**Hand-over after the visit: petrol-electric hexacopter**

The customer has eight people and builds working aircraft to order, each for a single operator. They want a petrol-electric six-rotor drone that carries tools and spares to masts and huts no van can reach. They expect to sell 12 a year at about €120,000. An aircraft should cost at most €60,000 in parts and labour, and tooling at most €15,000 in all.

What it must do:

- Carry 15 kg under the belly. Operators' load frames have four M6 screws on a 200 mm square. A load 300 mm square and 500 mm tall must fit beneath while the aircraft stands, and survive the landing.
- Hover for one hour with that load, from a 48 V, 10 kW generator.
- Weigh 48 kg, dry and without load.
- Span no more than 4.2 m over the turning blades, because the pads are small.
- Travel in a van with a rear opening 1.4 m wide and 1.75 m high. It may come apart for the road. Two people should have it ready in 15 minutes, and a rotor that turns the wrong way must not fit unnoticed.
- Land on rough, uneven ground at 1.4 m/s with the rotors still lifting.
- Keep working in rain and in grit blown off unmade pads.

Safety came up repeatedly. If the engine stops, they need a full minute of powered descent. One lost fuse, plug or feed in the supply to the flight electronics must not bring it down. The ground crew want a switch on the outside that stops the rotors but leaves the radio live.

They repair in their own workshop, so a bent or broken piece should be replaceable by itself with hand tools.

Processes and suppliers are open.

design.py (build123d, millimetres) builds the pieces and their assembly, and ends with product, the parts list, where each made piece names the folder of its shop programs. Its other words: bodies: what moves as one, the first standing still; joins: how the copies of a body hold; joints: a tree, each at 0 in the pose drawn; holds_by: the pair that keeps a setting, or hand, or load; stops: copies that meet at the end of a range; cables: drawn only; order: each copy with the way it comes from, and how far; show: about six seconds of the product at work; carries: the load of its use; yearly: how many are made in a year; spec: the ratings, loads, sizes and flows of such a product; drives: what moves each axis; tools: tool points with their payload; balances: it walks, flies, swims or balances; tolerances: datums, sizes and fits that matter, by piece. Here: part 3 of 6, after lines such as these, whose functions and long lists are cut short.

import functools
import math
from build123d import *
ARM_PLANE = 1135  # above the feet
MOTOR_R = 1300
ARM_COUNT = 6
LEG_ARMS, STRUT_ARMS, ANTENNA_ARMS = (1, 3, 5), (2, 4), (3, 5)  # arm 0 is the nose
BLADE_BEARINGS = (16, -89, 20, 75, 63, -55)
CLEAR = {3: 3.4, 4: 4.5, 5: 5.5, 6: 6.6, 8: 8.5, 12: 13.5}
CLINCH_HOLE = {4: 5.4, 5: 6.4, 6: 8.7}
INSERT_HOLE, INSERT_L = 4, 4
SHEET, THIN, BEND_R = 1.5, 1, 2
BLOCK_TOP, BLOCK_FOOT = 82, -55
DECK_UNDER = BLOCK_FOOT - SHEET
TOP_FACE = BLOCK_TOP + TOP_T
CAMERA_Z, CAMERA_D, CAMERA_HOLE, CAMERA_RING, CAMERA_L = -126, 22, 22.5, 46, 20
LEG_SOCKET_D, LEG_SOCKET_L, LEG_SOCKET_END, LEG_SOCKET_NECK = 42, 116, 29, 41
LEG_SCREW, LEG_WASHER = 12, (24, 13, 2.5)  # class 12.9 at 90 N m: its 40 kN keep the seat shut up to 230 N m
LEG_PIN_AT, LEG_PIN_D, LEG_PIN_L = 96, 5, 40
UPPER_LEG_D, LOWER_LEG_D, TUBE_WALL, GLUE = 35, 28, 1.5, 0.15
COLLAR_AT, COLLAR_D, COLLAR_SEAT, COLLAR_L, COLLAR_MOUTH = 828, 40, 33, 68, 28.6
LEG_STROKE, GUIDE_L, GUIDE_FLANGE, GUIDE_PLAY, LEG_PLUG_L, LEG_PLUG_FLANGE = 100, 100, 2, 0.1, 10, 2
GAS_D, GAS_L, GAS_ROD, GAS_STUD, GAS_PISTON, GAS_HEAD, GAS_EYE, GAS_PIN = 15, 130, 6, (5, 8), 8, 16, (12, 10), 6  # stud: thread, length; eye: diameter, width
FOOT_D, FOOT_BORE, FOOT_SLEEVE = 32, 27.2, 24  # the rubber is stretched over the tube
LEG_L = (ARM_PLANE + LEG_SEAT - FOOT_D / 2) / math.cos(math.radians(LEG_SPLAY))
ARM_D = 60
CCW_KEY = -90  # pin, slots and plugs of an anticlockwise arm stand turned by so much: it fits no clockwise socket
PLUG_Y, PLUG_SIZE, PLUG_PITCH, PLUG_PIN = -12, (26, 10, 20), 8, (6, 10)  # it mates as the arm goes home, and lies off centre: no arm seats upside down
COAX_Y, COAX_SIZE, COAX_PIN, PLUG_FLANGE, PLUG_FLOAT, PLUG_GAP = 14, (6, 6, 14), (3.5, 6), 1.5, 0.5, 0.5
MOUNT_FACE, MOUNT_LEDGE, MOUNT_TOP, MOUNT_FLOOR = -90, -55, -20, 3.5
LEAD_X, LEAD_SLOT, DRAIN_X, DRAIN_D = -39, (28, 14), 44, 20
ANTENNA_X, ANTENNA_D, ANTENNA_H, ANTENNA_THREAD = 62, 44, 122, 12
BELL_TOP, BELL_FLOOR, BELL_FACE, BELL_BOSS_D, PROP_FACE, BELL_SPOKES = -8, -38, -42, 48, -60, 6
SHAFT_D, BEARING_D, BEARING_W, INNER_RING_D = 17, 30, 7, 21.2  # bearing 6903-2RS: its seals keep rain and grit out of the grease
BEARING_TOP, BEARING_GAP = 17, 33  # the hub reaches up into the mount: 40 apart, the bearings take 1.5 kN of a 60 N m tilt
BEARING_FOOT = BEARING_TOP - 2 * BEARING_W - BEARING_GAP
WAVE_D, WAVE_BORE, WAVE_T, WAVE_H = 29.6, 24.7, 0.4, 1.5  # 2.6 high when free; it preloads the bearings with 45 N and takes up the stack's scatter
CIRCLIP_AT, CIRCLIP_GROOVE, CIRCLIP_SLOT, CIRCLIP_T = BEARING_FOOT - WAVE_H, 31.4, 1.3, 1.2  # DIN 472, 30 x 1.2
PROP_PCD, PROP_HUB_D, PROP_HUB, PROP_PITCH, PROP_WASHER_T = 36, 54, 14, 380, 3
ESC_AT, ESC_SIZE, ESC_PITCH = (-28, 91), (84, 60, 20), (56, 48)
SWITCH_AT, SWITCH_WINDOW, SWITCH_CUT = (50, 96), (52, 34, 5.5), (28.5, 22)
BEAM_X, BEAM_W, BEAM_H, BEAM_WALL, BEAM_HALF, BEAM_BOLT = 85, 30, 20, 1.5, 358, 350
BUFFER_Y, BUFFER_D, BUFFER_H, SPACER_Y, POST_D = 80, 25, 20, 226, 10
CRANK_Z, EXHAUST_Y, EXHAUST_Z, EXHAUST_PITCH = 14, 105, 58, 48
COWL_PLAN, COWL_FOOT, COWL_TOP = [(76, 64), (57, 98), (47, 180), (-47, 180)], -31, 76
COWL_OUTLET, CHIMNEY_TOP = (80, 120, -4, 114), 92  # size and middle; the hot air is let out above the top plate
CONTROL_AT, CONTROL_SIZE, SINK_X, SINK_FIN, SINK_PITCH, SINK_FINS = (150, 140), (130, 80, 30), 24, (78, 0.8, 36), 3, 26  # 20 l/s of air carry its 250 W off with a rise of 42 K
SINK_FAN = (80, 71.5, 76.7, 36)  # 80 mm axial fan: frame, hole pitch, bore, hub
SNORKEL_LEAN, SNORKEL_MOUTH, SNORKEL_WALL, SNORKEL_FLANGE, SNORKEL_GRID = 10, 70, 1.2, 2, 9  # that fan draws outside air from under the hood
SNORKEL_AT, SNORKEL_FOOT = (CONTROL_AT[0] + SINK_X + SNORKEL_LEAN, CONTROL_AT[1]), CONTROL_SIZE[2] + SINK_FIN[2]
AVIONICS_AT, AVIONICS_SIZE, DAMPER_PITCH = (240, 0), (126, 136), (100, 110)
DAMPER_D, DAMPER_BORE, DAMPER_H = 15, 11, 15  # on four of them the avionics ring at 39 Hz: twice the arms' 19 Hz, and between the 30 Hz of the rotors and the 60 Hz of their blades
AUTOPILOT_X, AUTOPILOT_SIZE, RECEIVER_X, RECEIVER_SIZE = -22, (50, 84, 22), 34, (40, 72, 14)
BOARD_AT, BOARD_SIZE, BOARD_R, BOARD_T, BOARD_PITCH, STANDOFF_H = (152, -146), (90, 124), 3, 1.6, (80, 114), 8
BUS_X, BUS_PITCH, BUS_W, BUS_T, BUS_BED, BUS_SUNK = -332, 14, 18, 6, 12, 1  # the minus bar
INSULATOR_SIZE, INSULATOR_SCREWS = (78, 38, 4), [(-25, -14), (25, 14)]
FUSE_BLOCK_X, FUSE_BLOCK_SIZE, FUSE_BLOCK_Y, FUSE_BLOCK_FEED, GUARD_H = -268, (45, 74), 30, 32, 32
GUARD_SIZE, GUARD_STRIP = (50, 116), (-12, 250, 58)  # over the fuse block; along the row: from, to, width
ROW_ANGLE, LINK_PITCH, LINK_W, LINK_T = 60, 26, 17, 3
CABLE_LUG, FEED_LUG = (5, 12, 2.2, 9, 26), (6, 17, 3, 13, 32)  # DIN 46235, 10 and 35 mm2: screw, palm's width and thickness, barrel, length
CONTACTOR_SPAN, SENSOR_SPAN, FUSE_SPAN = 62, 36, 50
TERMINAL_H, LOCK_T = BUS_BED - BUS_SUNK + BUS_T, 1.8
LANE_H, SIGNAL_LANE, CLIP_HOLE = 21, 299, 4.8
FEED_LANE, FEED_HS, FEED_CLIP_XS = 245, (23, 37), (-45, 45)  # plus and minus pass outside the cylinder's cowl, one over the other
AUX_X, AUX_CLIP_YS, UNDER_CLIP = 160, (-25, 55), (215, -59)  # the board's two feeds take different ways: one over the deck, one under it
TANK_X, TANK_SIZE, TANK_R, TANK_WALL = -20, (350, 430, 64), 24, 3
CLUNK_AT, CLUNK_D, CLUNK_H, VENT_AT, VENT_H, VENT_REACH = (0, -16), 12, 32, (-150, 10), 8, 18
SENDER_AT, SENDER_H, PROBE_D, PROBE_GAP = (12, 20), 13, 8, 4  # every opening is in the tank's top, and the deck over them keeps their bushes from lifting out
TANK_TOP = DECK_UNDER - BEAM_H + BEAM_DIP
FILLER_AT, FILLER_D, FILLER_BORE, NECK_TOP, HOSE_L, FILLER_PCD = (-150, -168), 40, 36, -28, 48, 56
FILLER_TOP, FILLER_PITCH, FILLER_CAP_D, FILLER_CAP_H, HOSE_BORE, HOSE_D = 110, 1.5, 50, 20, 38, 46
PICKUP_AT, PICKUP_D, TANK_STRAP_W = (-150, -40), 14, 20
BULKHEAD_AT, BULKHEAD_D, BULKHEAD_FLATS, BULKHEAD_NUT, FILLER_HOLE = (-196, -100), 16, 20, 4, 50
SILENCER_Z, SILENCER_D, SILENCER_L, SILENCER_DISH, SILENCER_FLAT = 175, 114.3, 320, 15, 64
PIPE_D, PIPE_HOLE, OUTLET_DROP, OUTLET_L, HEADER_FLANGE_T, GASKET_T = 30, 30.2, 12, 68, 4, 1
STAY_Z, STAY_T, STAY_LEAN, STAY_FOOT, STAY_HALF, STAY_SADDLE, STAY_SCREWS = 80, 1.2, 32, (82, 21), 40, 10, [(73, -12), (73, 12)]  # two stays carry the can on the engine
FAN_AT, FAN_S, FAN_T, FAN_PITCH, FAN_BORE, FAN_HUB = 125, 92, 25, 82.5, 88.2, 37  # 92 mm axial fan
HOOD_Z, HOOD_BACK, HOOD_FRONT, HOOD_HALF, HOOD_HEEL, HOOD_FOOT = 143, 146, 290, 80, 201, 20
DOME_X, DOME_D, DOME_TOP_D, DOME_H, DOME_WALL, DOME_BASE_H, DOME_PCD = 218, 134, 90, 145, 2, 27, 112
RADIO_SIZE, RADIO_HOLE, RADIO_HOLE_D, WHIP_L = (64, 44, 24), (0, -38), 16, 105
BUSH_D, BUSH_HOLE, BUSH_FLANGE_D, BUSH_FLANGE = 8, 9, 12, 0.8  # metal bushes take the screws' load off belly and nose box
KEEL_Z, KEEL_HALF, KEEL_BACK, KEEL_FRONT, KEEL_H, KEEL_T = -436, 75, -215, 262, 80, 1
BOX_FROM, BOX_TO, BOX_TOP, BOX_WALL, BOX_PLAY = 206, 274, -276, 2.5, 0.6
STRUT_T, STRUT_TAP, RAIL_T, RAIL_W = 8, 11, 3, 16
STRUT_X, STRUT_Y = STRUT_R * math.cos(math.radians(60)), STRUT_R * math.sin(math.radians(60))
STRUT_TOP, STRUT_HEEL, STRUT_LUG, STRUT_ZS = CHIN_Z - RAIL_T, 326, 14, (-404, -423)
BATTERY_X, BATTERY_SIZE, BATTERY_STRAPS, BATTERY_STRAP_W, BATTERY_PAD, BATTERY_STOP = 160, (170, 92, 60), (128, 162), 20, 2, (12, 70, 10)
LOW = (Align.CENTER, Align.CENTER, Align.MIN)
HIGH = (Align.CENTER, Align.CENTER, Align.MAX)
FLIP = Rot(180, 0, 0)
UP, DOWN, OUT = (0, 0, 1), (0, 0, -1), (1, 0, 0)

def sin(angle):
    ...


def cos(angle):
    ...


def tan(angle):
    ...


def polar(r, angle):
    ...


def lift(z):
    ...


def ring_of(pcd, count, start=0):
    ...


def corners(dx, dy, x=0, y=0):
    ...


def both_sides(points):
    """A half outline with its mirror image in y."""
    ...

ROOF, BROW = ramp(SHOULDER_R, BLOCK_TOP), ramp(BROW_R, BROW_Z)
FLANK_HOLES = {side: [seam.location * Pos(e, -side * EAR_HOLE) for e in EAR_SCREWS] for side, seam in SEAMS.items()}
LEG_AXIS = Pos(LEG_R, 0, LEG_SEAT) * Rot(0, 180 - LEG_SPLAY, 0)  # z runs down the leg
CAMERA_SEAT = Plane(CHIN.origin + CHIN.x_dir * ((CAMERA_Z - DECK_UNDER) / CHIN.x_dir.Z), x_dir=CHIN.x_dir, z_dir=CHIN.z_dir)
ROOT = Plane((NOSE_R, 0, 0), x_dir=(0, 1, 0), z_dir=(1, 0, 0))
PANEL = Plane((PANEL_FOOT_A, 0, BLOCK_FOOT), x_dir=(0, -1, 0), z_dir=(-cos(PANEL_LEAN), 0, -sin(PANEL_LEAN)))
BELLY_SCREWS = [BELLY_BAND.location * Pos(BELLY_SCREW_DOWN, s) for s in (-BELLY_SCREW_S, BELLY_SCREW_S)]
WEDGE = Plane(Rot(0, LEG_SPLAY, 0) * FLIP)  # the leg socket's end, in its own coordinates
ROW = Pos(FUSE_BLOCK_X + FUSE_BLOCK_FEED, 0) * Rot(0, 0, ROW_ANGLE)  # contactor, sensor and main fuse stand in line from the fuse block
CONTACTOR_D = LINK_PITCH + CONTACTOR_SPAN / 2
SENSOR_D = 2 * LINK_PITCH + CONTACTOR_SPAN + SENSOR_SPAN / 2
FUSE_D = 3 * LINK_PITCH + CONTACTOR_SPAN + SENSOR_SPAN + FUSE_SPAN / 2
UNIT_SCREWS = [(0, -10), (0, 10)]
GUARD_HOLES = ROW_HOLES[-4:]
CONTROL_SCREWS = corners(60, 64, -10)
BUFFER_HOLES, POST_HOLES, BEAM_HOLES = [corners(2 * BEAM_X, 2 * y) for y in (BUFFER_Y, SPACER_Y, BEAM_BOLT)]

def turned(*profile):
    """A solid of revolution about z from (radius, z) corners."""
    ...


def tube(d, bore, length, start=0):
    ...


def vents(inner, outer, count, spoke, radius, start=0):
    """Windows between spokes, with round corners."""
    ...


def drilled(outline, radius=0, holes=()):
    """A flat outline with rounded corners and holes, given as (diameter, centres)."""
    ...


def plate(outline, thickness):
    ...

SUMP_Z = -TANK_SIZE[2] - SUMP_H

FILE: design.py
# ---------------------------------------------------------------- legs

def leg_socket_profile():
    r, bore, neck = LEG_SOCKET_D / 2, (UPPER_LEG_D + GLUE) / 2, LEG_SOCKET_NECK / 2
    return [(0, -6), (neck, -6), (neck, 6), (r, 12), (r, LEG_SOCKET_L - 1), (r - 1, LEG_SOCKET_L), (bore + 0.5, LEG_SOCKET_L), (bore, LEG_SOCKET_L - 0.5), (bore, LEG_SOCKET_END), (0, LEG_SOCKET_END)]


LEG_TAP = 23.5


def make_leg_socket():
    with BuildPart() as socket:
        add(turned(*leg_socket_profile()))
        split(bisect_by=WEDGE, keep=Keep.BOTTOM)
        with Locations(WEDGE):
            Cylinder(LEG_SCREW / 2, LEG_TAP, align=HIGH, mode=Mode.SUBTRACT)
        with Locations(Pos(0, 0, LEG_PIN_AT) * Rot(90, 0, 0)):
            Hole(LEG_PIN_D / 2)
    return socket.part


def collar_profile():
    r, upper, mouth, seat = COLLAR_D / 2, (UPPER_LEG_D + GLUE) / 2, COLLAR_MOUTH / 2, COLLAR_SEAT + GUIDE_FLANGE
    return [(upper + 0.5, 0), (r - 1, 0), (r, 1), (r, COLLAR_SEAT + 5), (LOWER_LEG_D / 2 + 2, COLLAR_L), (mouth + 0.5, COLLAR_L), (mouth, COLLAR_L - 0.5), (mouth, COLLAR_L - 6),
            (upper - 1.5, seat), (upper, seat), (upper, 0.5)]


def make_leg_collar():
    return turned(*collar_profile())


UPPER_LEG_END = COLLAR_AT + COLLAR_SEAT
LOWER_LEG_AT = UPPER_LEG_END - GUIDE_L
GAS_AT = LOWER_LEG_AT - LEG_PLUG_FLANGE  # the rod's shoulder
GAS_MOUTH = -LEG_STROKE - 2  # from there
GAS_EYE_AT = GAS_MOUTH - GAS_L - GAS_EYE[0] + 2


def guide_profile():
    """z = 0 is the upper tube's end; the collar traps the flange against it."""
    r, bore, flange, top = UPPER_LEG_D / 2 - TUBE_WALL - GUIDE_PLAY, LOWER_LEG_D / 2 + GUIDE_PLAY, UPPER_LEG_D / 2 - GUIDE_PLAY, GUIDE_FLANGE - GUIDE_L
    return [(bore, top), (r - 0.5, top), (r, top + 0.5), (r, 0), (flange, 0), (flange, GUIDE_FLANGE), (bore + 0.5, GUIDE_FLANGE), (bore, GUIDE_FLANGE - 0.5)]


def make_leg_guide():
    return turned(*guide_profile())


def leg_plug_profile():
    """z = 0 is the lower tube's end."""
    r, flange = (LOWER_LEG_D - GLUE) / 2 - TUBE_WALL, LOWER_LEG_D / 2 - 0.3
    return [(0, LEG_PLUG_L), (r - 0.5, LEG_PLUG_L), (r, LEG_PLUG_L - 0.5), (r, 0), (flange, 0), (flange, 1 - LEG_PLUG_FLANGE), (flange - 1, -LEG_PLUG_FLANGE), (0, -LEG_PLUG_FLANGE)]


def make_leg_plug():
    with BuildPart() as plug:
        add(turned(*leg_plug_profile()))
        Hole(GAS_STUD[0] / 2)
    return plug.part


def make_gas_spring():
    """It hangs by its eye, rod down; z = 0 is the rod's shoulder."""
    r, top, head, gland = GAS_D / 2, GAS_MOUTH - GAS_L, GAS_MOUTH - GAS_HEAD, GAS_ROD / 2 + 0.05
    floor = head - GAS_PISTON - LEG_STROKE
    with BuildPart() as body:
        add(turned((0, top), (r - 1, top), (r, top + 1), (r, GAS_MOUTH - 1), (r - 1, GAS_MOUTH), (gland, GAS_MOUTH), (gland, head), (r - 1, head), (r - 1, floor), (0, floor)))
        with BuildSketch(Plane.XZ):
            with Locations((0, GAS_EYE_AT)):
                Circle(GAS_EYE[0] / 2)
                Rectangle(GAS_EYE[0] - 4, top - GAS_EYE_AT, align=(Align.CENTER, Align.MIN))
                Circle(GAS_PIN / 2, mode=Mode.SUBTRACT)
        extrude(amount=GAS_EYE[1] / 2, both=True)
    return body.part


def make_gas_spring_rod():
    (stud, stud_l), r, piston, head = GAS_STUD, GAS_ROD / 2, GAS_D / 2 - 1.05, GAS_MOUTH - GAS_HEAD
    return turned((0, stud_l), (stud / 2, stud_l), (stud / 2, 0), (r, 0), (r, head), (piston, head), (piston, head - GAS_PISTON), (0, head - GAS_PISTON))


def make_upper_leg():
    with BuildPart() as leg:
        add(tube(UPPER_LEG_D, UPPER_LEG_D - 2 * TUBE_WALL, UPPER_LEG_END - LEG_SOCKET_END, LEG_SOCKET_END))
        for z, d in ((LEG_PIN_AT, LEG_PIN_D), (GAS_AT + GAS_EYE_AT, GAS_PIN)):
            with Locations(lift(z) * Rot(90, 0, 0)):
                Hole(d / 2)
    return leg.part


def make_lower_leg():
    return tube(LOWER_LEG_D, LOWER_LEG_D - 2 * TUBE_WALL, LEG_L - LOWER_LEG_AT, LOWER_LEG_AT)


def make_foot():
    with BuildPart() as foot:
        with BuildSketch(Plane.XZ):
            with BuildLine():
                Polyline((0, FOOT_D / 2), (0, 0), (FOOT_BORE / 2, 0), (FOOT_BORE / 2, -FOOT_SLEEVE), (FOOT_D / 2, -FOOT_SLEEVE), (FOOT_D / 2, 0))
                CenterArc((0, 0), FOOT_D / 2, 0, 90)
            make_face()
        revolve(axis=Axis.Z)
    return foot.part


# ---------------------------------------------------------------- power and avionics

BUS_STUDS, BUS_FEED, BUS_FIX = [k * BUS_PITCH - 2 for k in (-2, -1, 0)], 15, 30  # each stud serves two controllers
BUS_L, BUS_R = 74, 3.5
BUS_SEAT, BUS_WELL = (BUS_L + 0.4, BUS_W + 0.4, BUS_R), (7, BUS_SUNK + 4)


def make_busbar():
    with BuildPart() as bar:
        with BuildSketch():
            RectangleRounded(BUS_L, BUS_W, BUS_R)
        extrude(amount=BUS_T)
        for d, xs in ((5, BUS_STUDS), (6, [BUS_FEED]), (CLEAR[4], [BUS_FIX])):
            with Locations(*[(x, 0) for x in xs]):
                Hole(d / 2)
    return bar.part


def make_bus_insulator():
    with BuildPart() as bed:
        with BuildSketch():
            RectangleRounded(*INSULATOR_SIZE)
        extrude(amount=BUS_BED)
        with BuildSketch(Plane.XY.offset(BUS_BED)):
            RectangleRounded(*BUS_SEAT)
        extrude(amount=-BUS_SUNK, mode=Mode.SUBTRACT)
        with Locations(*[(x, 0, BUS_BED) for x in (*BUS_STUDS, BUS_FEED)]):
            Hole(BUS_WELL[0] / 2, BUS_WELL[1])  # room for the screw tips
        with Locations((BUS_FIX, 0), *INSULATOR_SCREWS):
            Hole(4 / 2)
    return bed.part


def guard_plate_outline():
    """It keeps tools, screws and drips off the plus terminals."""
    start, end, width = GUARD_STRIP
    with BuildSketch() as guard:
        with Locations((FUSE_BLOCK_X, 0)):
            RectangleRounded(*GUARD_SIZE, 6)
        with Locations(ROW * Pos((start + end) / 2, 0)):
            RectangleRounded(end - start, width, 6)
        with Locations(ROW * Pos(CONTACTOR_D, 0)):
            RectangleRounded(CONTACTOR_SPAN - 16, CONTACTOR_W + 2, 4, mode=Mode.SUBTRACT)
        with Locations(ROW * Pos(SENSOR_D, 0)):
            Circle(7, mode=Mode.SUBTRACT)
        with Locations(*GUARD_HOLES):
            Circle(CLEAR[4] / 2, mode=Mode.SUBTRACT)
    return guard.sketch


def make_terminal_guard():
    return plate(guard_plate_outline(), THIN)


def link_outline():
    with BuildSketch() as link:
        SlotCenterToCenter(LINK_PITCH, LINK_W)
        with Locations(*ring_of(LINK_PITCH, 2)):
            Circle(CLEAR[6] / 2, mode=Mode.SUBTRACT)
    return link.sketch


def make_link_bar():
    return plate(link_outline(), LINK_T)


def unit_holes(size, x=0):
    return [(x, side * (size[1] / 2 - 8)) for side in (-1, 1)]


AVIONICS_HOLES = unit_holes(AUTOPILOT_SIZE, AUTOPILOT_X) + unit_holes(RECEIVER_SIZE, RECEIVER_X)


def avionics_outline():
    half = [size / 2 for size in AVIONICS_SIZE]
    return drilled(both_sides([(half[0], half[1]), (-half[0], half[1])]), 12, [(CLEAR[4], corners(*DAMPER_PITCH)), (CLEAR[3], AVIONICS_HOLES), (36, [(AUTOPILOT_X, 0)])])


def make_avionics_deck():
    return plate(avionics_outline(), SHEET)


def make_power_board():
    return plate(drilled(both_sides([(BOARD_SIZE[0] / 2, BOARD_SIZE[1] / 2), (-BOARD_SIZE[0] / 2, BOARD_SIZE[1] / 2)]), BOARD_R, [(3.2, corners(*BOARD_PITCH))]), BOARD_T)


def boxed_unit(size, thread, holes, sockets=(), posts=()):
    """A cased unit on z = 0, tapped from below, with sockets and terminal posts on top."""
    with BuildPart() as unit:
        Box(*size, align=LOW)
        fillet(unit.edges().filter_by(Axis.Z), 4)
        chamfer(unit.faces().sort_by(Axis.Z)[-1].edges(), 1)
        with Locations(*holes):
            Cylinder(thread / 2, 2 * thread + 2, align=LOW, mode=Mode.SUBTRACT)
        for x, y in sockets:
            with Locations((x, y, size[2])):
                Box(10, 6, SOCKET_H, align=LOW)
        for x, y in posts:
            with Locations((x, y, size[2])):
                Cylinder(4, SOCKET_H, align=LOW)
    return unit.part


SOCKET_H = 4
ESC_PHASES, ESC_SUPPLY, ESC_CAN = [(-34, y) for y in (-14, 0, 14)], [(32, -16), (16, -16)], [(30, 18), (8, 18)]
AUTOPILOT_PORTS = {"board": (-12, -32), "receiver": (12, -16), "radio": (0, 0), "sensor": (-12, 32), "camera": (12, 16), "reserve": (-12, -18), "fuel": (-12, 16)}
RECEIVER_PORTS = {"autopilot": (-10, -16), 5: (8, -26), 3: (8, 26)}
CONTROL_PHASES, CONTROL_SOCKET, STUD_D = [(-57, 25), (-41, 10), (-25, -5)], (-33, -28), 13  # on top, beside the fins
CONTROL_PORTS = {name: Pos(x, side * CONTROL_SIZE[1] / 2, LANE_H) * Rot(-90 * side, 0, 0) for name, x, side in (("can", -4, -1), ("supply", AUX_X - CONTROL_AT[0], -1), ("fan", SINK_X, -1), ("stop", 12, 1))}
CONTROL_STUDS = [(50, 18), (50, -22)]  # plus and minus from the battery, underneath
CONTROL_FEEDS = (-42, -15)  # plus and minus to the bus, on the side away from the engine
SINK_SCREWS = corners(SINK_FAN[1], SINK_FAN[1])
RADIO_PORTS = {"autopilot": (-12, -14), "board": (12, -14), "whip": (0, 0)}


def make_speed_controller():
    return boxed_unit(ESC_SIZE, 3, corners(*ESC_PITCH), ESC_CAN, ESC_PHASES + ESC_SUPPLY)


def make_autopilot():
    return boxed_unit(AUTOPILOT_SIZE, 3, unit_holes(AUTOPILOT_SIZE), AUTOPILOT_PORTS.values())


def make_satellite_receiver():
    return boxed_unit(RECEIVER_SIZE, 3, unit_holes(RECEIVER_SIZE), RECEIVER_PORTS.values())


RADIO_SCREWS = ring_of(RADIO_SIZE[0] - 12, 2)


def make_radio():
    return boxed_unit(RADIO_SIZE, 3, RADIO_SCREWS, RADIO_PORTS.values())


def make_generator_controller():
    _, width, height = CONTROL_SIZE
    with BuildPart() as unit:
        add(boxed_unit(CONTROL_SIZE, 4, CONTROL_SCREWS, [CONTROL_SOCKET]))
        with Locations((SINK_X, 0, height - 1)):
            with GridLocations(0, SINK_PITCH, 1, SINK_FINS):
                Box(*SINK_FIN[:2], SINK_FIN[2] + 1, align=LOW)
            with Locations(*SINK_SCREWS):
                Cylinder(4, SINK_FIN[2] + 1, align=LOW)
        with Locations(*[(SINK_X + x, y, SNORKEL_FOOT) for x, y in SINK_SCREWS]):
            Hole(4 / 2, 12)
        with Locations(*up(CONTROL_PHASES, height), *down(CONTROL_STUDS), *[Pos(x, width / 2, FEED_HS[0]) * Rot(-90, 0, 0) for x in CONTROL_FEEDS]):
            Cylinder(STUD_D / 2, SOCKET_H, align=LOW)
        with Locations(*CONTROL_PORTS.values()):
            Box(10, 6, SOCKET_H, align=LOW)
    return unit.part


def make_snorkel():
    """It stands on the controller's fan, and reaches through the top plate; bars across its mouth keep fingers out."""
    size, _, bore, _ = SINK_FAN
    height = TOP_FACE - BLOCK_FOOT - SNORKEL_FOOT - FAN_T
    mouth = Plane((SNORKEL_LEAN, 0, height))
    with BuildPart() as snorkel:
        with BuildSketch():
            RectangleRounded(size, size, 4)
            Circle(bore / 2, mode=Mode.SUBTRACT)
            with Locations(*SINK_SCREWS):
                Circle(CLEAR[4] / 2, mode=Mode.SUBTRACT)
        extrude(amount=SNORKEL_FLANGE)
        for wall, mode in ((SNORKEL_WALL, Mode.ADD), (0, Mode.SUBTRACT)):
            for plane, d in ((Plane.XY.offset(SNORKEL_FLANGE), bore), (mouth, SNORKEL_MOUTH)):
                with BuildSketch(plane):
                    Circle(d / 2 + wall)
            loft(mode=mode)
        with BuildSketch(mouth):
            Circle(SNORKEL_MOUTH / 2 + SNORKEL_WALL + 0.3)
            Circle(SNORKEL_MOUTH / 2 - 0.3, mode=Mode.SUBTRACT)
            with GridLocations(SNORKEL_GRID, 0, SNORKEL_MOUTH // SNORKEL_GRID, 1):
                Rectangle(SNORKEL_WALL, 2 * SNORKEL_MOUTH)
            Circle(SNORKEL_MOUTH / 2 + SNORKEL_WALL + 0.3, mode=Mode.INTERSECT)
        extrude(amount=3)
    return snorkel.part


def row_unit(span, width, height, socket):
    """A power part with a tapped terminal at each end of its base. One without a socket has threads for the guard."""
    with BuildPart() as unit:
        add(boxed_unit((span - LINK_W - 1, width, height), 4, UNIT_SCREWS, [(0, 0)] * socket))
        Box(span + LINK_W, LINK_W, TERMINAL_H, align=LOW)
        with Locations(*up(ring_of(span, 2), TERMINAL_H)):
            Hole(6 / 2, 10)
        with Locations(*down(UNIT_SCREWS), *up(UNIT_SCREWS, height) * (not socket)):
            Hole(4 / 2, 10)
    return unit.part


CONTACTOR_W, CONTACTOR_H, SENSOR_H = 42, 50, 22
FUSE_BLOCK_WAYS = [(k * BUS_PITCH, side * FUSE_BLOCK_Y) for side in (1, -1) for k in (-1, 0, 1)]


def make_contactor():
    return row_unit(CONTACTOR_SPAN, CONTACTOR_W, CONTACTOR_H, True)


def make_current_sensor():
    return row_unit(SENSOR_SPAN, 30, SENSOR_H, True)


def make_main_fuse():
    return row_unit(FUSE_SPAN, 30, GUARD_H, False)


def make_fuse_block():
    """Its six fuses lie under the lid, between the feed's bar and the outer terminals."""
    with BuildPart() as block:
        Box(*FUSE_BLOCK_SIZE, TERMINAL_H, align=LOW)
        Box(FUSE_BLOCK_SIZE[0], 2 * FUSE_BLOCK_Y - 16, GUARD_H, align=LOW)
        with BuildSketch():
            with Locations((FUSE_BLOCK_FEED / 2, 0)):
                SlotCenterToCenter(FUSE_BLOCK_FEED, LINK_W)
        extrude(amount=TERMINAL_H)
        for d, places in ((5, up(FUSE_BLOCK_WAYS, TERMINAL_H)), (6, up([(FUSE_BLOCK_FEED, 0)], TERMINAL_H)), (4, down(UNIT_SCREWS) + up(UNIT_SCREWS, GUARD_H))):
            with Locations(*places):
                Hole(d / 2, 10)
    return block.part


def make_cable_lug(screw_d, width, thickness, barrel, length):
    with BuildPart() as lug:
        with BuildSketch():
            Circle(width / 2)
            Rectangle(length / 2 + 2, width, align=(Align.MIN, Align.CENTER))
            Circle(screw_d / 2 + 0.2, mode=Mode.SUBTRACT)
        extrude(amount=thickness)
        with Locations((0.75 * length, 0, barrel / 2 - 0.2)):
            Cylinder(barrel / 2, length / 2, rotation=(0, 90, 0))
    return lug.part


BATTERY_SOCKET_X, BATTERY_SOCKET, BATTERY_PLUG_H, BATTERY_PINS, BATTERY_LATCH = 55, (24, 44, 10), 26, [(0, 11), (0, -11)], (10, 0.6, 4)  # pins: plus, minus


def make_battery():
    length, width, height = BATTERY_SOCKET
    with BuildPart() as pack:
        Box(*BATTERY_SIZE, align=LOW)
        fillet(pack.edges().filter_by(Axis.X), 3)
        with Locations((BATTERY_SOCKET_X, 0, BATTERY_SIZE[2] + height)):
            Box(*BATTERY_SOCKET, align=HIGH)
            Box(BATTERY_LATCH[0], width + 2 * BATTERY_LATCH[1], BATTERY_LATCH[2], align=HIGH)
            with Locations(*BATTERY_PINS):
                Hole(5, height)
    return pack.part


def make_battery_plug():
    """Two latches hook under the socket's lips."""
    (length, width, height), (latch_w, barb, lip) = BATTERY_SOCKET, BATTERY_LATCH
    inner, outer = width / 2 + barb + 0.1, width / 2 + barb + 1.5
    with BuildPart() as plug:
        Box(length, width, BATTERY_PLUG_H, align=LOW)
        fillet(plug.edges().filter_by(Axis.Z), 4)
        with Locations(*BATTERY_PINS):
            Cylinder(5, height - 1, align=HIGH)
        with BuildSketch(Plane.YZ):
            Polygon((width / 2, 14), (width / 2, 10), (inner, 10), (inner, -lip - 0.1), (width / 2, -lip - 0.1), (inner, -lip - 3), (outer, -lip - 3), (outer, 14), align=None)
            mirror(about=Plane.YZ)
        extrude(amount=latch_w / 2, both=True)
    return plug.part


def panel_plug(size, panel, pin, places, male):
    """It snaps into a window from below: z = 0 is the panel's face, and its leads leave at the top."""
    length, width, height = size
    with BuildPart() as plug:
        extrude(Rot(0, 0, 90) * opening(length, width), height, dir=UP)
        extrude(Rot(0, 0, 90) * opening(length + 4, width + 4), PLUG_FLANGE, dir=DOWN)
        with BuildSketch(Plane.YZ):  # snap wedges
            Polygon((width / 2 - 1, panel + 0.1), (width / 2 + PLUG_FLOAT + 0.6, panel + 0.1), (width / 2 - 1, panel + 8), align=None)
            mirror(about=Plane.YZ)
        extrude(amount=length / 6, both=True)
        with Locations(*[(x, 0, -PLUG_FLANGE) for x in places]):
            Cylinder(pin[0] / 2, pin[1], align=HIGH if male else LOW, mode=Mode.ADD if male else Mode.SUBTRACT)
    return plug.part


def make_phase_plug(panel, male):
    return panel_plug(PLUG_SIZE, panel, PLUG_PIN, (-PLUG_PITCH, 0, PLUG_PITCH), male)


def make_coax_plug(panel, male):
    return panel_plug(COAX_SIZE, panel, COAX_PIN, (0,), male)


def make_cable_clip(d, *heights):
    """It snaps into a hole in the deck, whose top is z = 0; the cables run along y."""
    shank, barb, stem = CLIP_HOLE / 2 - 0.1, CLIP_HOLE / 2 + 0.5, heights[0] - d / 2 - 0.5
    with BuildPart() as clip:
        add(turned((0, -SHEET - 4), (1.5, -SHEET - 4), (barb, -SHEET - 0.5), (barb, -SHEET), (shank, -SHEET), (shank, 0), (4.5, 0), (4.5, 1.2), (2, 2), (2, stem), (0, stem)))
        Box(2, 2 * barb, SHEET + 4, align=HIGH, mode=Mode.SUBTRACT)
        with BuildSketch(Plane.XZ):
            with Locations(*[(0, height) for height in heights]):
                Circle(d / 2 + 1.8)
                Circle(d / 2 + 0.2, mode=Mode.SUBTRACT)
                Rectangle(d, 0.6 * d, align=(Align.MIN, Align.CENTER), mode=Mode.SUBTRACT)
        extrude(amount=3, both=True)
    return clip.part


def battery_pad_outline():
    with BuildSketch() as pad:
        RectangleRounded(BATTERY_SIZE[0], BATTERY_SIZE[1] - 6, 6)
        RectangleRounded(BATTERY_SIZE[0] - 40, BATTERY_SIZE[1] - 46, 6, mode=Mode.SUBTRACT)
    return pad.sketch


def make_battery_pad():
    return plate(battery_pad_outline(), BATTERY_PAD)


def battery_stop_outline():
    with BuildSketch() as stop:
        RectangleRounded(*BATTERY_STOP[:2], 2)
    return stop.sketch


def make_battery_stop():
    return plate(battery_stop_outline(), BATTERY_STOP[2])


def make_grommet(length, width, panel, lip, wall=1.5):
    """For a round hole or a slot along y, in a wall that stands on z = 0."""
    with BuildPart() as grommet:
        with BuildSketch(Plane.XY.offset(-1.5)):
            add(opening(length + 2 * lip, width + 2 * lip))
            add(opening(length - 2 * wall, width - 2 * wall), mode=Mode.SUBTRACT)
        extrude(amount=panel + 3)
        with BuildSketch():
            Circle(length)
            add(opening(length, width), mode=Mode.SUBTRACT)
        extrude(amount=panel, mode=Mode.SUBTRACT)
    return grommet.part


def make_tube_grommet(lip=0.9):
    """It lines the lead slot in the underside of a tube that lies along x."""
    length, width = LEAD_SLOT
    with BuildPart() as wall:
        add(tube(ARM_D, ARM_D - 2 * TUBE_WALL, 2 * width, -width), rotation=(0, 90, 0))
        extrude(opening(length, width), ARM_D, dir=DOWN, mode=Mode.SUBTRACT)
    with BuildPart() as grommet:
        add(tube(ARM_D + 3, ARM_D - 2 * TUBE_WALL - 3, 2 * width, -width), rotation=(0, 90, 0))
        extrude(opening(length + 2 * lip, width + 2 * lip), ARM_D, dir=DOWN, mode=Mode.INTERSECT)
        extrude(opening(length - 3, width - 3), ARM_D, dir=DOWN, mode=Mode.SUBTRACT)
        add(wall.part, mode=Mode.SUBTRACT)
    return grommet.part


def opening(length, width):
    with BuildSketch() as hole:
        if length == width:
            Circle(width / 2)
        else:
            SlotOverall(length, width, rotation=90)
    return hole.sketch


def make_battery_strap():
    width, height = BATTERY_SIZE[1], BATTERY_SIZE[2] + BATTERY_PAD + KEEL_T
    with BuildPart() as strap:
        with BuildSketch(Plane.YZ):
            with Locations((0, height / 2)):
                RectangleRounded(width + 2.4, height + 2.4, 1.4)
                Rectangle(width, height, mode=Mode.SUBTRACT)
        extrude(amount=BATTERY_STRAP_W / 2, both=True)
    return strap.part


ENGINE_FOOT, ENGINE_FOOT_T = BLOCK_FOOT + BUFFER_H, 6
ALTERNATOR_R, LEAD_RISE = 64, 25  # the phase leads leave upward, and arch over to the controller
ENGINE_LEADS = [Pos(CONTROL_AT[0] + x, 0, CRANK_Z) * Rot(LEAD_RISE - 90, 0, 0) * lift(ALTERNATOR_R + SOCKET_H) for x, _ in CONTROL_PHASES]
ENGINE_SOCKET, FUEL_INLET = Pos(CONTROL_AT[0] + CONTROL_SOCKET[0], ALTERNATOR_R + SOCKET_H, CRANK_Z) * Rot(-90, 0, 0), (-132, -30, CRANK_Z)


def engine_cowl():
    """The blower fills it from the front; the air crosses the fins and leaves by two chimneys, through the top plate."""
    with BuildPart() as shell:
        for inset, mode in ((0, Mode.ADD), (SHEET, Mode.SUBTRACT)):
            with BuildSketch(Plane.XY.offset(COWL_FOOT + inset)):
                add(drilled(both_sides(COWL_PLAN), 8))
                if inset:
                    offset(amount=-inset)
            extrude(amount=COWL_TOP - COWL_FOOT - 2 * inset, mode=mode)
        for wall, mode in ((SHEET, Mode.ADD), (0, Mode.SUBTRACT)):
            with BuildSketch(Plane.XY.offset(COWL_TOP - SHEET)):
                with Locations(*[(COWL_OUTLET[2], side * COWL_OUTLET[3]) for side in (-1, 1)]):
                    RectangleRounded(COWL_OUTLET[0] + 2 * wall, COWL_OUTLET[1] + 2 * wall, 6 + wall)
            extrude(amount=CHIMNEY_TOP - COWL_TOP + SHEET, mode=mode)
    return shell.part

def make_generator():
    """Air-cooled two-stroke flat twin with its blower and starter-alternator in front and its carburettor behind."""
    crank = Pos(0, 0, CRANK_Z)
    with BuildPart() as engine:
        add(engine_cowl())
        with Locations(crank * Rot(0, 90, 0)):
            add(turned((0, -185), (34, -185), (34, -152), (20, -148), (20, -108), (36, -100), (46, -60), (46, 52), (ALTERNATOR_R, 62), (ALTERNATOR_R, 132), (61, 135), (0, 135)))
        with BuildSketch(Plane((135, 0, CRANK_Z), x_dir=(0, 0, 1), z_dir=OUT)):
            add(vents(47, 60, 5, 26, 3))
        extrude(amount=-83, mode=Mode.SUBTRACT)
        with Locations(crank * Rot(90, 0, 0), crank * Rot(-90, 0, 0)):
            fins = [(r, z + dz) for z in range(62, 166, 8) for r, dz in ((29, 0), (41, 0), (41, 3), (29, 3))]
            add(turned((0, 20), (29, 20), *fins, (29, 170), (11, 176), (11, 202), (0, 202)))
        with Locations(*[(0, side * EXHAUST_Y, EXHAUST_Z) for side in (-1, 1)]):
            Box(EXHAUST_PITCH + 16, 42, 36, align=HIGH)
            Hole(PIPE_D / 2 - SHEET, 24)
            with Locations(*ring_of(EXHAUST_PITCH, 2)):
                Hole(5 / 2, 12)
        with Locations(*[(side * STAY_SCREWS[0][0], 0, STAY_Z) for side in (-1, 1)]):  # bosses for the silencer's stays
            Box(20, 2 * STAY_FOOT[1], 36, align=HIGH)
            with Locations(*[(0, y) for _, y in STAY_SCREWS]):
                Hole(5 / 2, 16)
        with Locations(*[(0, side * BUFFER_Y, ENGINE_FOOT) for side in (-1, 1)]):
            Box(2 * BEAM_X + 24, 24, ENGINE_FOOT_T, align=LOW)
        with Locations(*[(x, 0, ENGINE_FOOT) for x in (-45, 45)]):
            Box(14, 2 * BUFFER_Y, 20, align=LOW)
        with Locations(*BUFFER_HOLES):
            Hole(CLEAR[6] / 2)
        for places, d in ((ENGINE_LEADS, STUD_D), ([ENGINE_SOCKET], 8)):
            with Locations(*places):
                Cylinder(d / 2, SOCKET_H + 2, align=HIGH)
        with Locations(Pos(FUEL_INLET) * Rot(90, 0, 0)):
            add(hose_union())
    return engine.part


def make_buffer_plate(d, thread, thickness, stud):
    return turned((0, -stud), (thread / 2, -stud), (thread / 2, 0), (d / 2 - 0.3, 0), (d / 2 - 0.3, thickness), (0, thickness))


def make_buffer_rubber(d, height, thickness, bore=0):
    r, low, high = d / 2, thickness, height - thickness
    return turned((bore / 2, low), (r, low), (r, high), (bore / 2, high))


def make_filler_hose():
    return tube(HOSE_D, HOSE_BORE, HOSE_L)  # stretched over both necks


def make_hose_clip(d, width):
    with BuildPart() as clip:
        add(tube(d + 1.4, d, width))
        with Locations((d / 2 + 0.2, 0, 0)):
            Box(7, 16, width, align=(Align.MIN, Align.CENTER, Align.MIN))
    return clip.part


PICKUP_H, PICKUP_IN, UNION_FLATS, UNION_L, ELBOW_REACH = 7.5, 18, 12, 12, 18
BULKHEAD_DROP, BULKHEAD_H = BLOCK_FOOT - TANK_TOP - PICKUP_H, BULKHEAD_NUT + 2 + UNION_L


def tank_bush():
    """The corners of a rubber bush, upward: it is squeezed in the tank's hole, and its cone draws it down on a wall of 2.2 to 3.8."""
    bush, barb = PICKUP_D / 2 + 0.6, PICKUP_D / 2 + 1.5
    return [(5, -10), (barb, -TANK_WALL - 1.5), (bush, 1 - TANK_WALL), (bush, 0), (10, 0), (10, 4)]


def hose_union():
    """Its nut clamps the 5 x 8 petrol hose on a barbed spigot; z = 0 is its mouth."""
    with BuildPart() as union:
        with BuildSketch():
            RegularPolygon(UNION_FLATS / 2, 6, major_radius=False)
            Circle(2, mode=Mode.SUBTRACT)
        extrude(amount=-UNION_L)
    return union.part


def elbow(body, z):
    """A body with an upright bore, and a union that points along -x from it at a height."""
    with BuildPart() as fitting:
        add(body)
        with Locations(Pos(-ELBOW_REACH, 0, z) * Rot(0, -90, 0) * Rot(0, 0, 30)):
            add(hose_union())
            Cylinder(4, ELBOW_REACH - 3, align=HIGH)
            Cylinder(2, ELBOW_REACH + 1, align=HIGH, mode=Mode.SUBTRACT)
    return fitting.part


def make_fuel_pickup():
    r, top = UNION_FLATS / 2 + 1, PICKUP_H + UNION_FLATS / 2 + 0.5
    return elbow(turned((2.2, -PICKUP_IN), (2.5, -PICKUP_IN), (3.1, 4 - PICKUP_IN), (2.7, 4 - PICKUP_IN), (2.7, -10), *tank_bush(), (r, 4), (r, top), (0, top), (0, top - 4), (2.2, top - 4)), PICKUP_H)


def make_fuel_bulkhead():
    """It carries the petrol through the deck, whose top is z = 0."""
    r, shank, low, top = UNION_FLATS / 2 + 1, BULKHEAD_D / 2, -BULKHEAD_DROP - UNION_FLATS / 2 - 0.5, BULKHEAD_H - UNION_L
    with BuildPart() as body:
        add(turned((0, low), (r, low), (r, -SHEET), (shank, -SHEET), (shank, top), (2.2, top), (2.2, low + 4), (0, low + 4)))
        with Locations((0, 0, -SHEET - 2)):
            add(make_nut(2 * r, BULKHEAD_FLATS, 2))
        with Locations((0, 0, BULKHEAD_H)):
            add(hose_union())
    return elbow(body.part, -BULKHEAD_DROP)


def make_clunk():
    r = CLUNK_D / 2
    return turned((0, 0), (r - 1, 0), (r, 1), (r, CLUNK_H - 10), (2.6, CLUNK_H - 9), (2.6, CLUNK_H - 4), (3.1, CLUNK_H - 4), (2.5, CLUNK_H), (2, CLUNK_H), (2, 4), (0, 4))


def make_tank_vent():
    """Its float shuts it when fuel reaches it, or when the aircraft lies on its side."""
    with BuildPart() as valve:
        add(turned((0, -20), (5, -20), *tank_bush(), (6, 4), (6, VENT_H + 4), (0, VENT_H + 4)))
        with Locations(Pos(0, 0, VENT_H) * Rot(0, -90, 0)):
            add(turned((0, 0), (2.2, 0), (2.2, VENT_REACH - 4), (2.7, VENT_REACH - 4), (2, VENT_REACH), (0, VENT_REACH)))
    return valve.part


def make_sender_bush():
    return turned((PROBE_D / 2, -10), *tank_bush(), (PROBE_D / 2, 4))


def make_level_sender():
    """Its probe hangs down into the sump."""
    r, tip = PROBE_D / 2, SUMP_Z + TANK_WALL + PROBE_GAP
    return turned((r - 0.5, tip), (r, tip), (r, 4), (10, 4), (10, SENDER_H), (0, SENDER_H), (0, -10), (r - 0.5, -10))


# ---------------------------------------------------------------- bought units on the outside

def make_antenna():
    r = ANTENNA_D / 2
    with BuildPart() as antenna:
        add(turned((0, -3.5), (ANTENNA_THREAD / 2, -3.5), (ANTENNA_THREAD / 2, 0), (r - 5, 0), (r, 4), (r - 1.5, ANTENNA_H), (0, ANTENNA_H)))
        fillet(antenna.edges().group_by(Axis.Z)[-1], 5)
    return antenna.part


def make_whip():
    return turned((0, -10), (4, -10), (4, 0), (7, 0), (6.5, 30), (5, 40), (3.5, WHIP_L), (0, WHIP_L))


def make_camera():
    r = CAMERA_RING / 2
    return turned((14, 6), (16, 9), (r - 3, 9), (r, 6), (r, 0), (CAMERA_D / 2, 0), (CAMERA_D / 2, -CAMERA_L), (0, -CAMERA_L), (0, 2), (14, 2))


def make_camera_lens():
    return turned((0, 2), (14, 2), (14, 5), (8, 6.5), (0, 7))


def make_camera_nut():
    with BuildPart() as nut:
        with BuildSketch():
            RegularPolygon(13, 6, major_radius=False, rotation=30)
            Circle(CAMERA_D / 2, mode=Mode.SUBTRACT)
        extrude(amount=4)
    return nut.part


def make_fan_frame(size, pitch, bore, hub):
    with BuildPart() as frame:
        with BuildSketch(Plane.XY, Plane.XY.offset(FAN_T - 4)):
            RectangleRounded(size, size, 4)
        extrude(amount=4)
        Cylinder(size / 2 - 0.2, FAN_T, align=LOW)
        with GridLocations(pitch, pitch, 2, 2):
            Cylinder(4, FAN_T, align=LOW)
            Hole(4.3 / 2)
        Hole(bore / 2)
        Cylinder(hub / 2, 3, align=LOW)
        with PolarLocations((bore + hub) / 4, 4):
            Box((bore - hub) / 2 + 2, 4, 3, align=LOW)
    return frame.part


def make_fan_rotor(bore, hub):
    low, high, tip = 3.4, FAN_T - 0.5, bore / 2 - 1.2
    with BuildPart() as blade:
        for r, lean in ((hub / 2 - 0.6, 48), (tip + 2, 28)):
            half = (high - low - 0.8) / sin(lean) * 0.47
            with BuildSketch(Plane((r, 0, (low + high) / 2), (0, cos(lean), sin(lean)), (1, 0, 0))):
                with BuildLine():
                    ThreePointArc((-half, 0), (0, half * 0.14 + 1.1), (half, 0))
                    ThreePointArc((half, 0), (0, half * 0.14), (-half, 0))
                make_face()
        loft()
        with Locations((0, 0, low)):
            Cylinder(tip, high - low, align=LOW, mode=Mode.INTERSECT)
    with BuildPart() as rotor:
        with Locations((0, 0, low)):
            Cylinder(hub / 2, high - low, align=LOW)
        with PolarLocations(0, 7):
            add(blade.part)
    return rotor.part


SWITCH_RIM, SWITCH_DEPTH, SWITCH_TILT, SWITCH_TABS = 2.2, 17, 8, [(0, -5.5), (10, -5.5)]


def make_switch_housing():
    with BuildPart() as housing:
        Box(31, 25, SWITCH_RIM, align=LOW)
        Box(SWITCH_CUT[0] - 0.3, SWITCH_CUT[1] - 0.3, SWITCH_DEPTH, align=HIGH)
        with BuildSketch(Plane.XZ):  # snap wedges
            end = SWITCH_CUT[0] / 2 - 0.2
            Polygon((end, -0.8), (end, -11), (end + 0.75, -3.4), align=None)
            mirror(about=Plane.YZ)
        extrude(amount=5, both=True)
        with Locations((0, 0, -5.6)):
            Box(SWITCH_CUT[0] - 2.3, SWITCH_CUT[1] - 1.7, 10, align=LOW, mode=Mode.SUBTRACT)
        with Locations(Pos(0, 0, SWITCH_RIM / 2) * Rot(90, 0, 0)):
            Cylinder(0.65, SWITCH_CUT[1] - 0.8, mode=Mode.SUBTRACT)
        with Locations(*[(x, side * y, -SWITCH_DEPTH) for x, y in SWITCH_TABS for side in (-1, 1)]):
            Box(0.8, 6.3, 9, align=HIGH)
    return housing.part


def make_switch_rocker():
    """About its pivot."""
    r, top = SWITCH_CUT[0] / 2 - 1.3, SWITCH_RIM / 2 + 0.3
    with BuildPart() as rocker:
        with BuildSketch(Plane.XZ):
            Circle(r)
            Polygon((0, top), (-r, top + r * tan(SWITCH_TILT)), (-r, -2), (r, -2), (r, top + r * tan(SWITCH_TILT)), align=None, mode=Mode.INTERSECT)
        extrude(amount=SWITCH_CUT[1] / 2 - 1, both=True)
        Cylinder(0.6, SWITCH_CUT[1] - 0.9, rotation=(90, 0, 0))
    return rocker.part


# ---------------------------------------------------------------- standard parts

CAP_HEADS = {3: (5.5, 2.5), 4: (7, 3), 5: (8.5, 4), 6: (10, 5), 8: (13, 6), 12: (18, 10)}  # head, key
BUTTON_HEADS = {3: (5.7, 1.65, 2), 4: (7.6, 2.2, 2.5), 5: (9.5, 2.75, 3), 6: (10.5, 3.3, 4)}  # head, height, key


def socket_screw(d, length, head, key):
    with BuildPart() as screw:
        add(turned((0, -length), (0.38 * d, -length), (d / 2, 0.12 * d - length), (d / 2, 0), *head, (0, head[-1][1])))
        with BuildSketch(Plane.XY.offset(head[-1][1])):
            RegularPolygon(key / 2, 6, major_radius=False)
        extrude(amount=-0.55 * head[-1][1], mode=Mode.SUBTRACT)
    return screw.part


@functools.cache
def make_cap_screw(d, length):
    head, key = CAP_HEADS[d]
    return socket_screw(d, length, [(head / 2, 0), (head / 2, 0.9 * d), (0.45 * head, d)], key)


@functools.cache
def make_button_screw(d, length):
    head, height, key = BUTTON_HEADS[d]
    return socket_screw(d, length, [(head / 2, 0), (head / 2, 0.15 * height), (0.45 * head, 0.4 * height), (0.62 * key, height)], key)


def make_hexagon_screw(d, length, flats, height):
    with BuildPart() as screw:
        add(turned((0, -length), (0.38 * d, -length), (d / 2, 0.12 * d - length), (d / 2, 0), (0, 0)))
        with BuildSketch():
            RegularPolygon(flats / 2, 6, major_radius=False)
        extrude(amount=height)
    return screw.part


def make_set_screw():
    """M4 x 5; its brass tip lies on z = 0."""
    with BuildPart() as screw:
        add(turned((0, 0), (0.95, 0), (0.95, 0.9), (1.6, 0.9), (2, 1.3), (2, 4.6), (1.6, 5), (0, 5)))
        with BuildSketch(Plane.XY.offset(5)):
            RegularPolygon(1, 6, major_radius=False)
        extrude(amount=-1.5, mode=Mode.SUBTRACT)
    return screw.part


def make_lock_washer(d):
    return tube(1.8 * d, 1.08 * d, LOCK_T)


def make_bush(length):
    return turned((2.1, -length), (BUSH_D / 2, -length), (BUSH_D / 2, 0), (BUSH_FLANGE_D / 2, 0), (BUSH_FLANGE_D / 2, BUSH_FLANGE), (2.1, BUSH_FLANGE))


def make_spring_pin(d, length):
    with BuildPart() as pin:
        with Locations((0, 0, -length / 2)):
            Cylinder(d / 2, length)
            chamfer(pin.edges().filter_by(GeomType.CIRCLE), 1, 0.5)
            Cylinder(d / 2 - 1, length, mode=Mode.SUBTRACT)
        with Locations((0, -d / 2, -length / 2)):
            Box(0.6, d, length, mode=Mode.SUBTRACT)
    return pin.part


def make_nut(d, flats, height, crown=0):
    with BuildPart() as nut:
        with BuildSketch():
            RegularPolygon(flats / 2, 6, major_radius=False)
        extrude(amount=height)
        if crown:
            Cylinder(0.46 * flats, height + crown, align=LOW)
        Hole(d / 2)
    return nut.part


@functools.cache
def make_clinch_nut(d):
    body, height = {4: (7.9, 2), 5: (8.7, 2), 6: (11, 4)}[d]
    return turned((d / 2, -0.9), (CLINCH_HOLE[d] / 2, -0.9), (CLINCH_HOLE[d] / 2, 0), (body / 2, 0), (body / 2, height), (d / 2, height))


def make_insert():
    return tube(INSERT_HOLE, 3, INSERT_L, -INSERT_L)


def make_dowel(d, length):
    return turned((0, 0), (d / 2 - 0.5, 0), (d / 2, 0.5), (d / 2, length - 0.5), (d / 2 - 0.5, length), (0, length))


def make_bearing_inner():
    return tube(INNER_RING_D, SHAFT_D, BEARING_W)


def make_bearing_outer():
    r, bore = BEARING_D / 2, INNER_RING_D / 2 + 0.1
    return turned((r - 2.1, 0), (r, 0), (r, BEARING_W), (r - 2.1, BEARING_W), (r - 2.1, BEARING_W - 0.3), (bore, BEARING_W - 0.3), (bore, 0.3), (r - 2.1, 0.3))


def make_wave_washer():
    swing = (WAVE_H - WAVE_T) / 2
    rims = [Edge.make_spline([(*polar(d / 2, angle), swing + swing * cos(3 * angle)) for angle in range(0, 360, 10)], periodic=True) for d in (WAVE_BORE, WAVE_D)]
    with BuildPart() as washer:
        extrude(Face.make_surface_from_curves(*rims), WAVE_T, dir=UP)
    return washer.part


def make_circlip():
    r = CIRCLIP_GROOVE / 2
    with BuildPart() as ring:
        with BuildSketch():
            Circle(r)
            with Locations((0, -0.6)):
                Circle(r - 2.4, mode=Mode.SUBTRACT)
            with Locations(*ring_of(2 * r - 5, 1, -70), *ring_of(2 * r - 5, 1, -110)):
                Circle(2.2)
                Circle(1, mode=Mode.SUBTRACT)
            Rectangle(5.5, 2 * r, align=(Align.CENTER, Align.MAX), mode=Mode.SUBTRACT)
        extrude(amount=CIRCLIP_T)
    return ring.part


# ---------------------------------------------------------------- where each piece stands

def on(frames, *places):
    """Each of the places in each of the frames."""
    return [frame * place for frame in frames for place in places]


def up(points, z=0):
    return [Pos(x, y, z) for x, y in points]


def down(points, z=0):
    return [Pos(x, y, z) * FLIP for x, y in points]


def pick(frames, arms):
    return [frames[k] for k in arms]


CRAFT = lift(ARM_PLANE) * Rot(0, 0, -90)
HUB, EACH = [CRAFT], range(ARM_COUNT)
ARMS = [CRAFT * Rot(0, 0, 60 * k) for k in EACH]
SIDES = [CRAFT * Rot(0, 0, 60 * k - 30) for k in EACH]
ROOTS, TIPS, LEGS = on(ARMS, ROOT.location), on(ARMS, Pos(MOTOR_R, 0, 0)), on(pick(ARMS, LEG_ARMS), LEG_AXIS)
CW_ARMS, CCW_ARMS = (0, 2, 4), (1, 3, 5)
KEYED = [ROOTS[k] * Rot(0, 0, CCW_KEY * (k in CCW_ARMS)) for k in EACH]
PLAIN_ARMS, SWITCH_SIDES, PLAIN_SIDES = [k for k in EACH if k not in ANTENNA_ARMS], (1, 2), (0, 3, 4, 5)
MOTORS = on(TIPS, lift(MOUNT_FACE))
ROTORS = [MOTORS[k] * Rot(0, 0, BLADE_BEARINGS[k] + 90 - 60 * k) for k in EACH]
PANELS, ROOFS = on(SIDES, PANEL.location), on(ARMS, ROOF.location)
ESCS = on(PANELS, Pos(*ESC_AT, SHEET))
SWITCH, MASTER = on(pick(PANELS, SWITCH_SIDES), Pos(SWITCH_AT) * FLIP)
ROCKER, MASTER_ROCKER = on([SWITCH, MASTER], lift(SWITCH_RIM / 2) * Rot(0, -SWITCH_TILT, 0))
BEZEL, CAMERA = CRAFT * BROW.location, CRAFT * CAMERA_SEAT.location
FAN = BEZEL * Pos(FAN_AT, 0, -THIN - FAN_T)
RADIO = CRAFT * Pos(DOME_X, 0, HOOD_Z)
DOME = RADIO * lift(DOME_BASE_H)
DECK = CRAFT * lift(BLOCK_FOOT)
CONTROL, BOARD, AVIONICS = DECK * Pos(CONTROL_AT), DECK * Pos(*BOARD_AT, STANDOFF_H), DECK * Pos(*AVIONICS_AT, DAMPER_H)
AUTOPILOT, RECEIVER = AVIONICS * Pos(AUTOPILOT_X, 0, SHEET), AVIONICS * Pos(RECEIVER_X, 0, SHEET)
SINK = CONTROL * Pos(SINK_X, 0, SNORKEL_FOOT)
EAR_SEATS = [Rot(0, 0, -30 * side) * at for side, places in FLANK_HOLES.items() for at in places]  # on the two blocks beside a side
CONTACTOR, SENSOR, FUSE = [DECK * ROW * Pos(d, 0) for d in (CONTACTOR_D, SENSOR_D, FUSE_D)]
FUSE_BLOCK, INSULATOR = DECK * Pos(FUSE_BLOCK_X, 0), DECK * Pos(BUS_X, 0) * Rot(0, 0, 180)
BUSBAR = INSULATOR * lift(BUS_BED - BUS_SUNK)
LINKS = [DECK * ROW * Pos(d - (span + LINK_PITCH) / 2, 0, TERMINAL_H) for d, span in ((CONTACTOR_D, CONTACTOR_SPAN), (SENSOR_D, SENSOR_SPAN), (FUSE_D, FUSE_SPAN))]
STUDS, PALM_T = on([BUSBAR], *[Pos(x, 0, BUS_T) for x in BUS_STUDS]), CABLE_LUG[2]
PLUS_LUGS = [FUSE_BLOCK * Pos(x, y, TERMINAL_H) * Rot(0, 0, math.copysign(90, y)) for x, y in FUSE_BLOCK_WAYS]
MINUS_LUGS = on(STUDS, Rot(0, 0, 90)) + on(STUDS, lift(PALM_T) * Rot(0, 0, -90))
FEED_LUGS = [FUSE * Pos(FUSE_SPAN / 2, 0, TERMINAL_H), BUSBAR * Pos(BUS_FEED, 0, BUS_T) * Rot(0, 0, -90)]
TERMINALS = on(PLUS_LUGS + MINUS_LUGS[3:], lift(PALM_T))
FEED_TERMINALS = on(LINKS, *up(ring_of(LINK_PITCH, 2), LINK_T)) + on(FEED_LUGS, lift(FEED_LUG[2]))
BEAM_XS = [(-BEAM_X, 0), (BEAM_X, 0)]
TANK, FILLER, BATTERY = CRAFT * lift(TANK_TOP), CRAFT * Pos(*FILLER_AT, TOP_FACE), CRAFT * Pos(BATTERY_X, 0, KEEL_Z + KEEL_T + BATTERY_PAD)
BATTERY_PLUG = BATTERY * Pos(BATTERY_SOCKET_X, 0, BATTERY_SIZE[2] + BATTERY_SOCKET[2])
BULKHEAD, SENDER = DECK * Pos(BULKHEAD_AT) * Rot(0, 0, -90), TANK * Pos(SENDER_AT)
HOSE = CRAFT * Pos(*FILLER_AT, NECK_TOP + 2 - HOSE_L / 2)
STRUTS = [CRAFT * Plane((x - side * STRUT_T / 2, 0, 0), x_dir=(0, side, 0), z_dir=(side, 0, 0)).location for side in (-1, 1) for x in (-STRUT_X, STRUT_X)]
STRUT_SEATS = [Pos(KEEL_HALF - KEEL_T, z, STRUT_T / 2) * Rot(0, -90, 0) for z in STRUT_ZS]
BOX_FACE = CRAFT * Plane.YZ.offset(BOX_TO).location
CLEATS = on([CRAFT, CRAFT * Rot(0, 0, 180)], Plane((0, KEEL_HALF, 0), x_dir=(-1, 0, 0), z_dir=(0, 1, 0)).location)
SILENCER = CRAFT * Plane((0, 0, SILENCER_Z), x_dir=(0, 0, 1), z_dir=(0, 1, 0)).location
SILENCER_ENDS = on([SILENCER, SILENCER * FLIP], lift(SILENCER_L / 2 + SILENCER_DISH))
PORTS = on(HUB, *up([(0, -EXHAUST_Y), (0, EXHAUST_Y)], EXHAUST_Z))
STAYS = on(HUB, lift(STAY_Z), lift(STAY_Z) * Rot(0, 0, 180))
EXHAUST_SEATS = on(PORTS, *up(ring_of(EXHAUST_PITCH, 2), GASKET_T + HEADER_FLANGE_T)) + on(STAYS, *up(STAY_SCREWS, STAY_T))
BELLY_SEATS = on(SIDES, *BELLY_SCREWS)
UNDER_BEAM, PROP_UNDER = DECK_UNDER - BEAM_WALL, PROP_FACE - PROP_HUB - PROP_WASHER_T
BEARING_SEATS = lift(BEARING_TOP - BEARING_W), lift(BEARING_FOOT)

PLACES = {
    "Deck": on(HUB, lift(DECK_UNDER)),
    "Cross beam": [at * Rot(0, 0, 90) for at in on(HUB, *down(BEAM_XS, DECK_UNDER))],
    "Beam screw": on([DECK], *up(BEAM_HOLES)),
    "Beam nut": on(HUB, *down(BEAM_HOLES, UNDER_BEAM)),
    "Arm block": ARMS,
    "Leg bracket": pick(ARMS, LEG_ARMS),
    "Strut bracket": pick(ARMS, STRUT_ARMS),
    "Camera bracket": HUB,
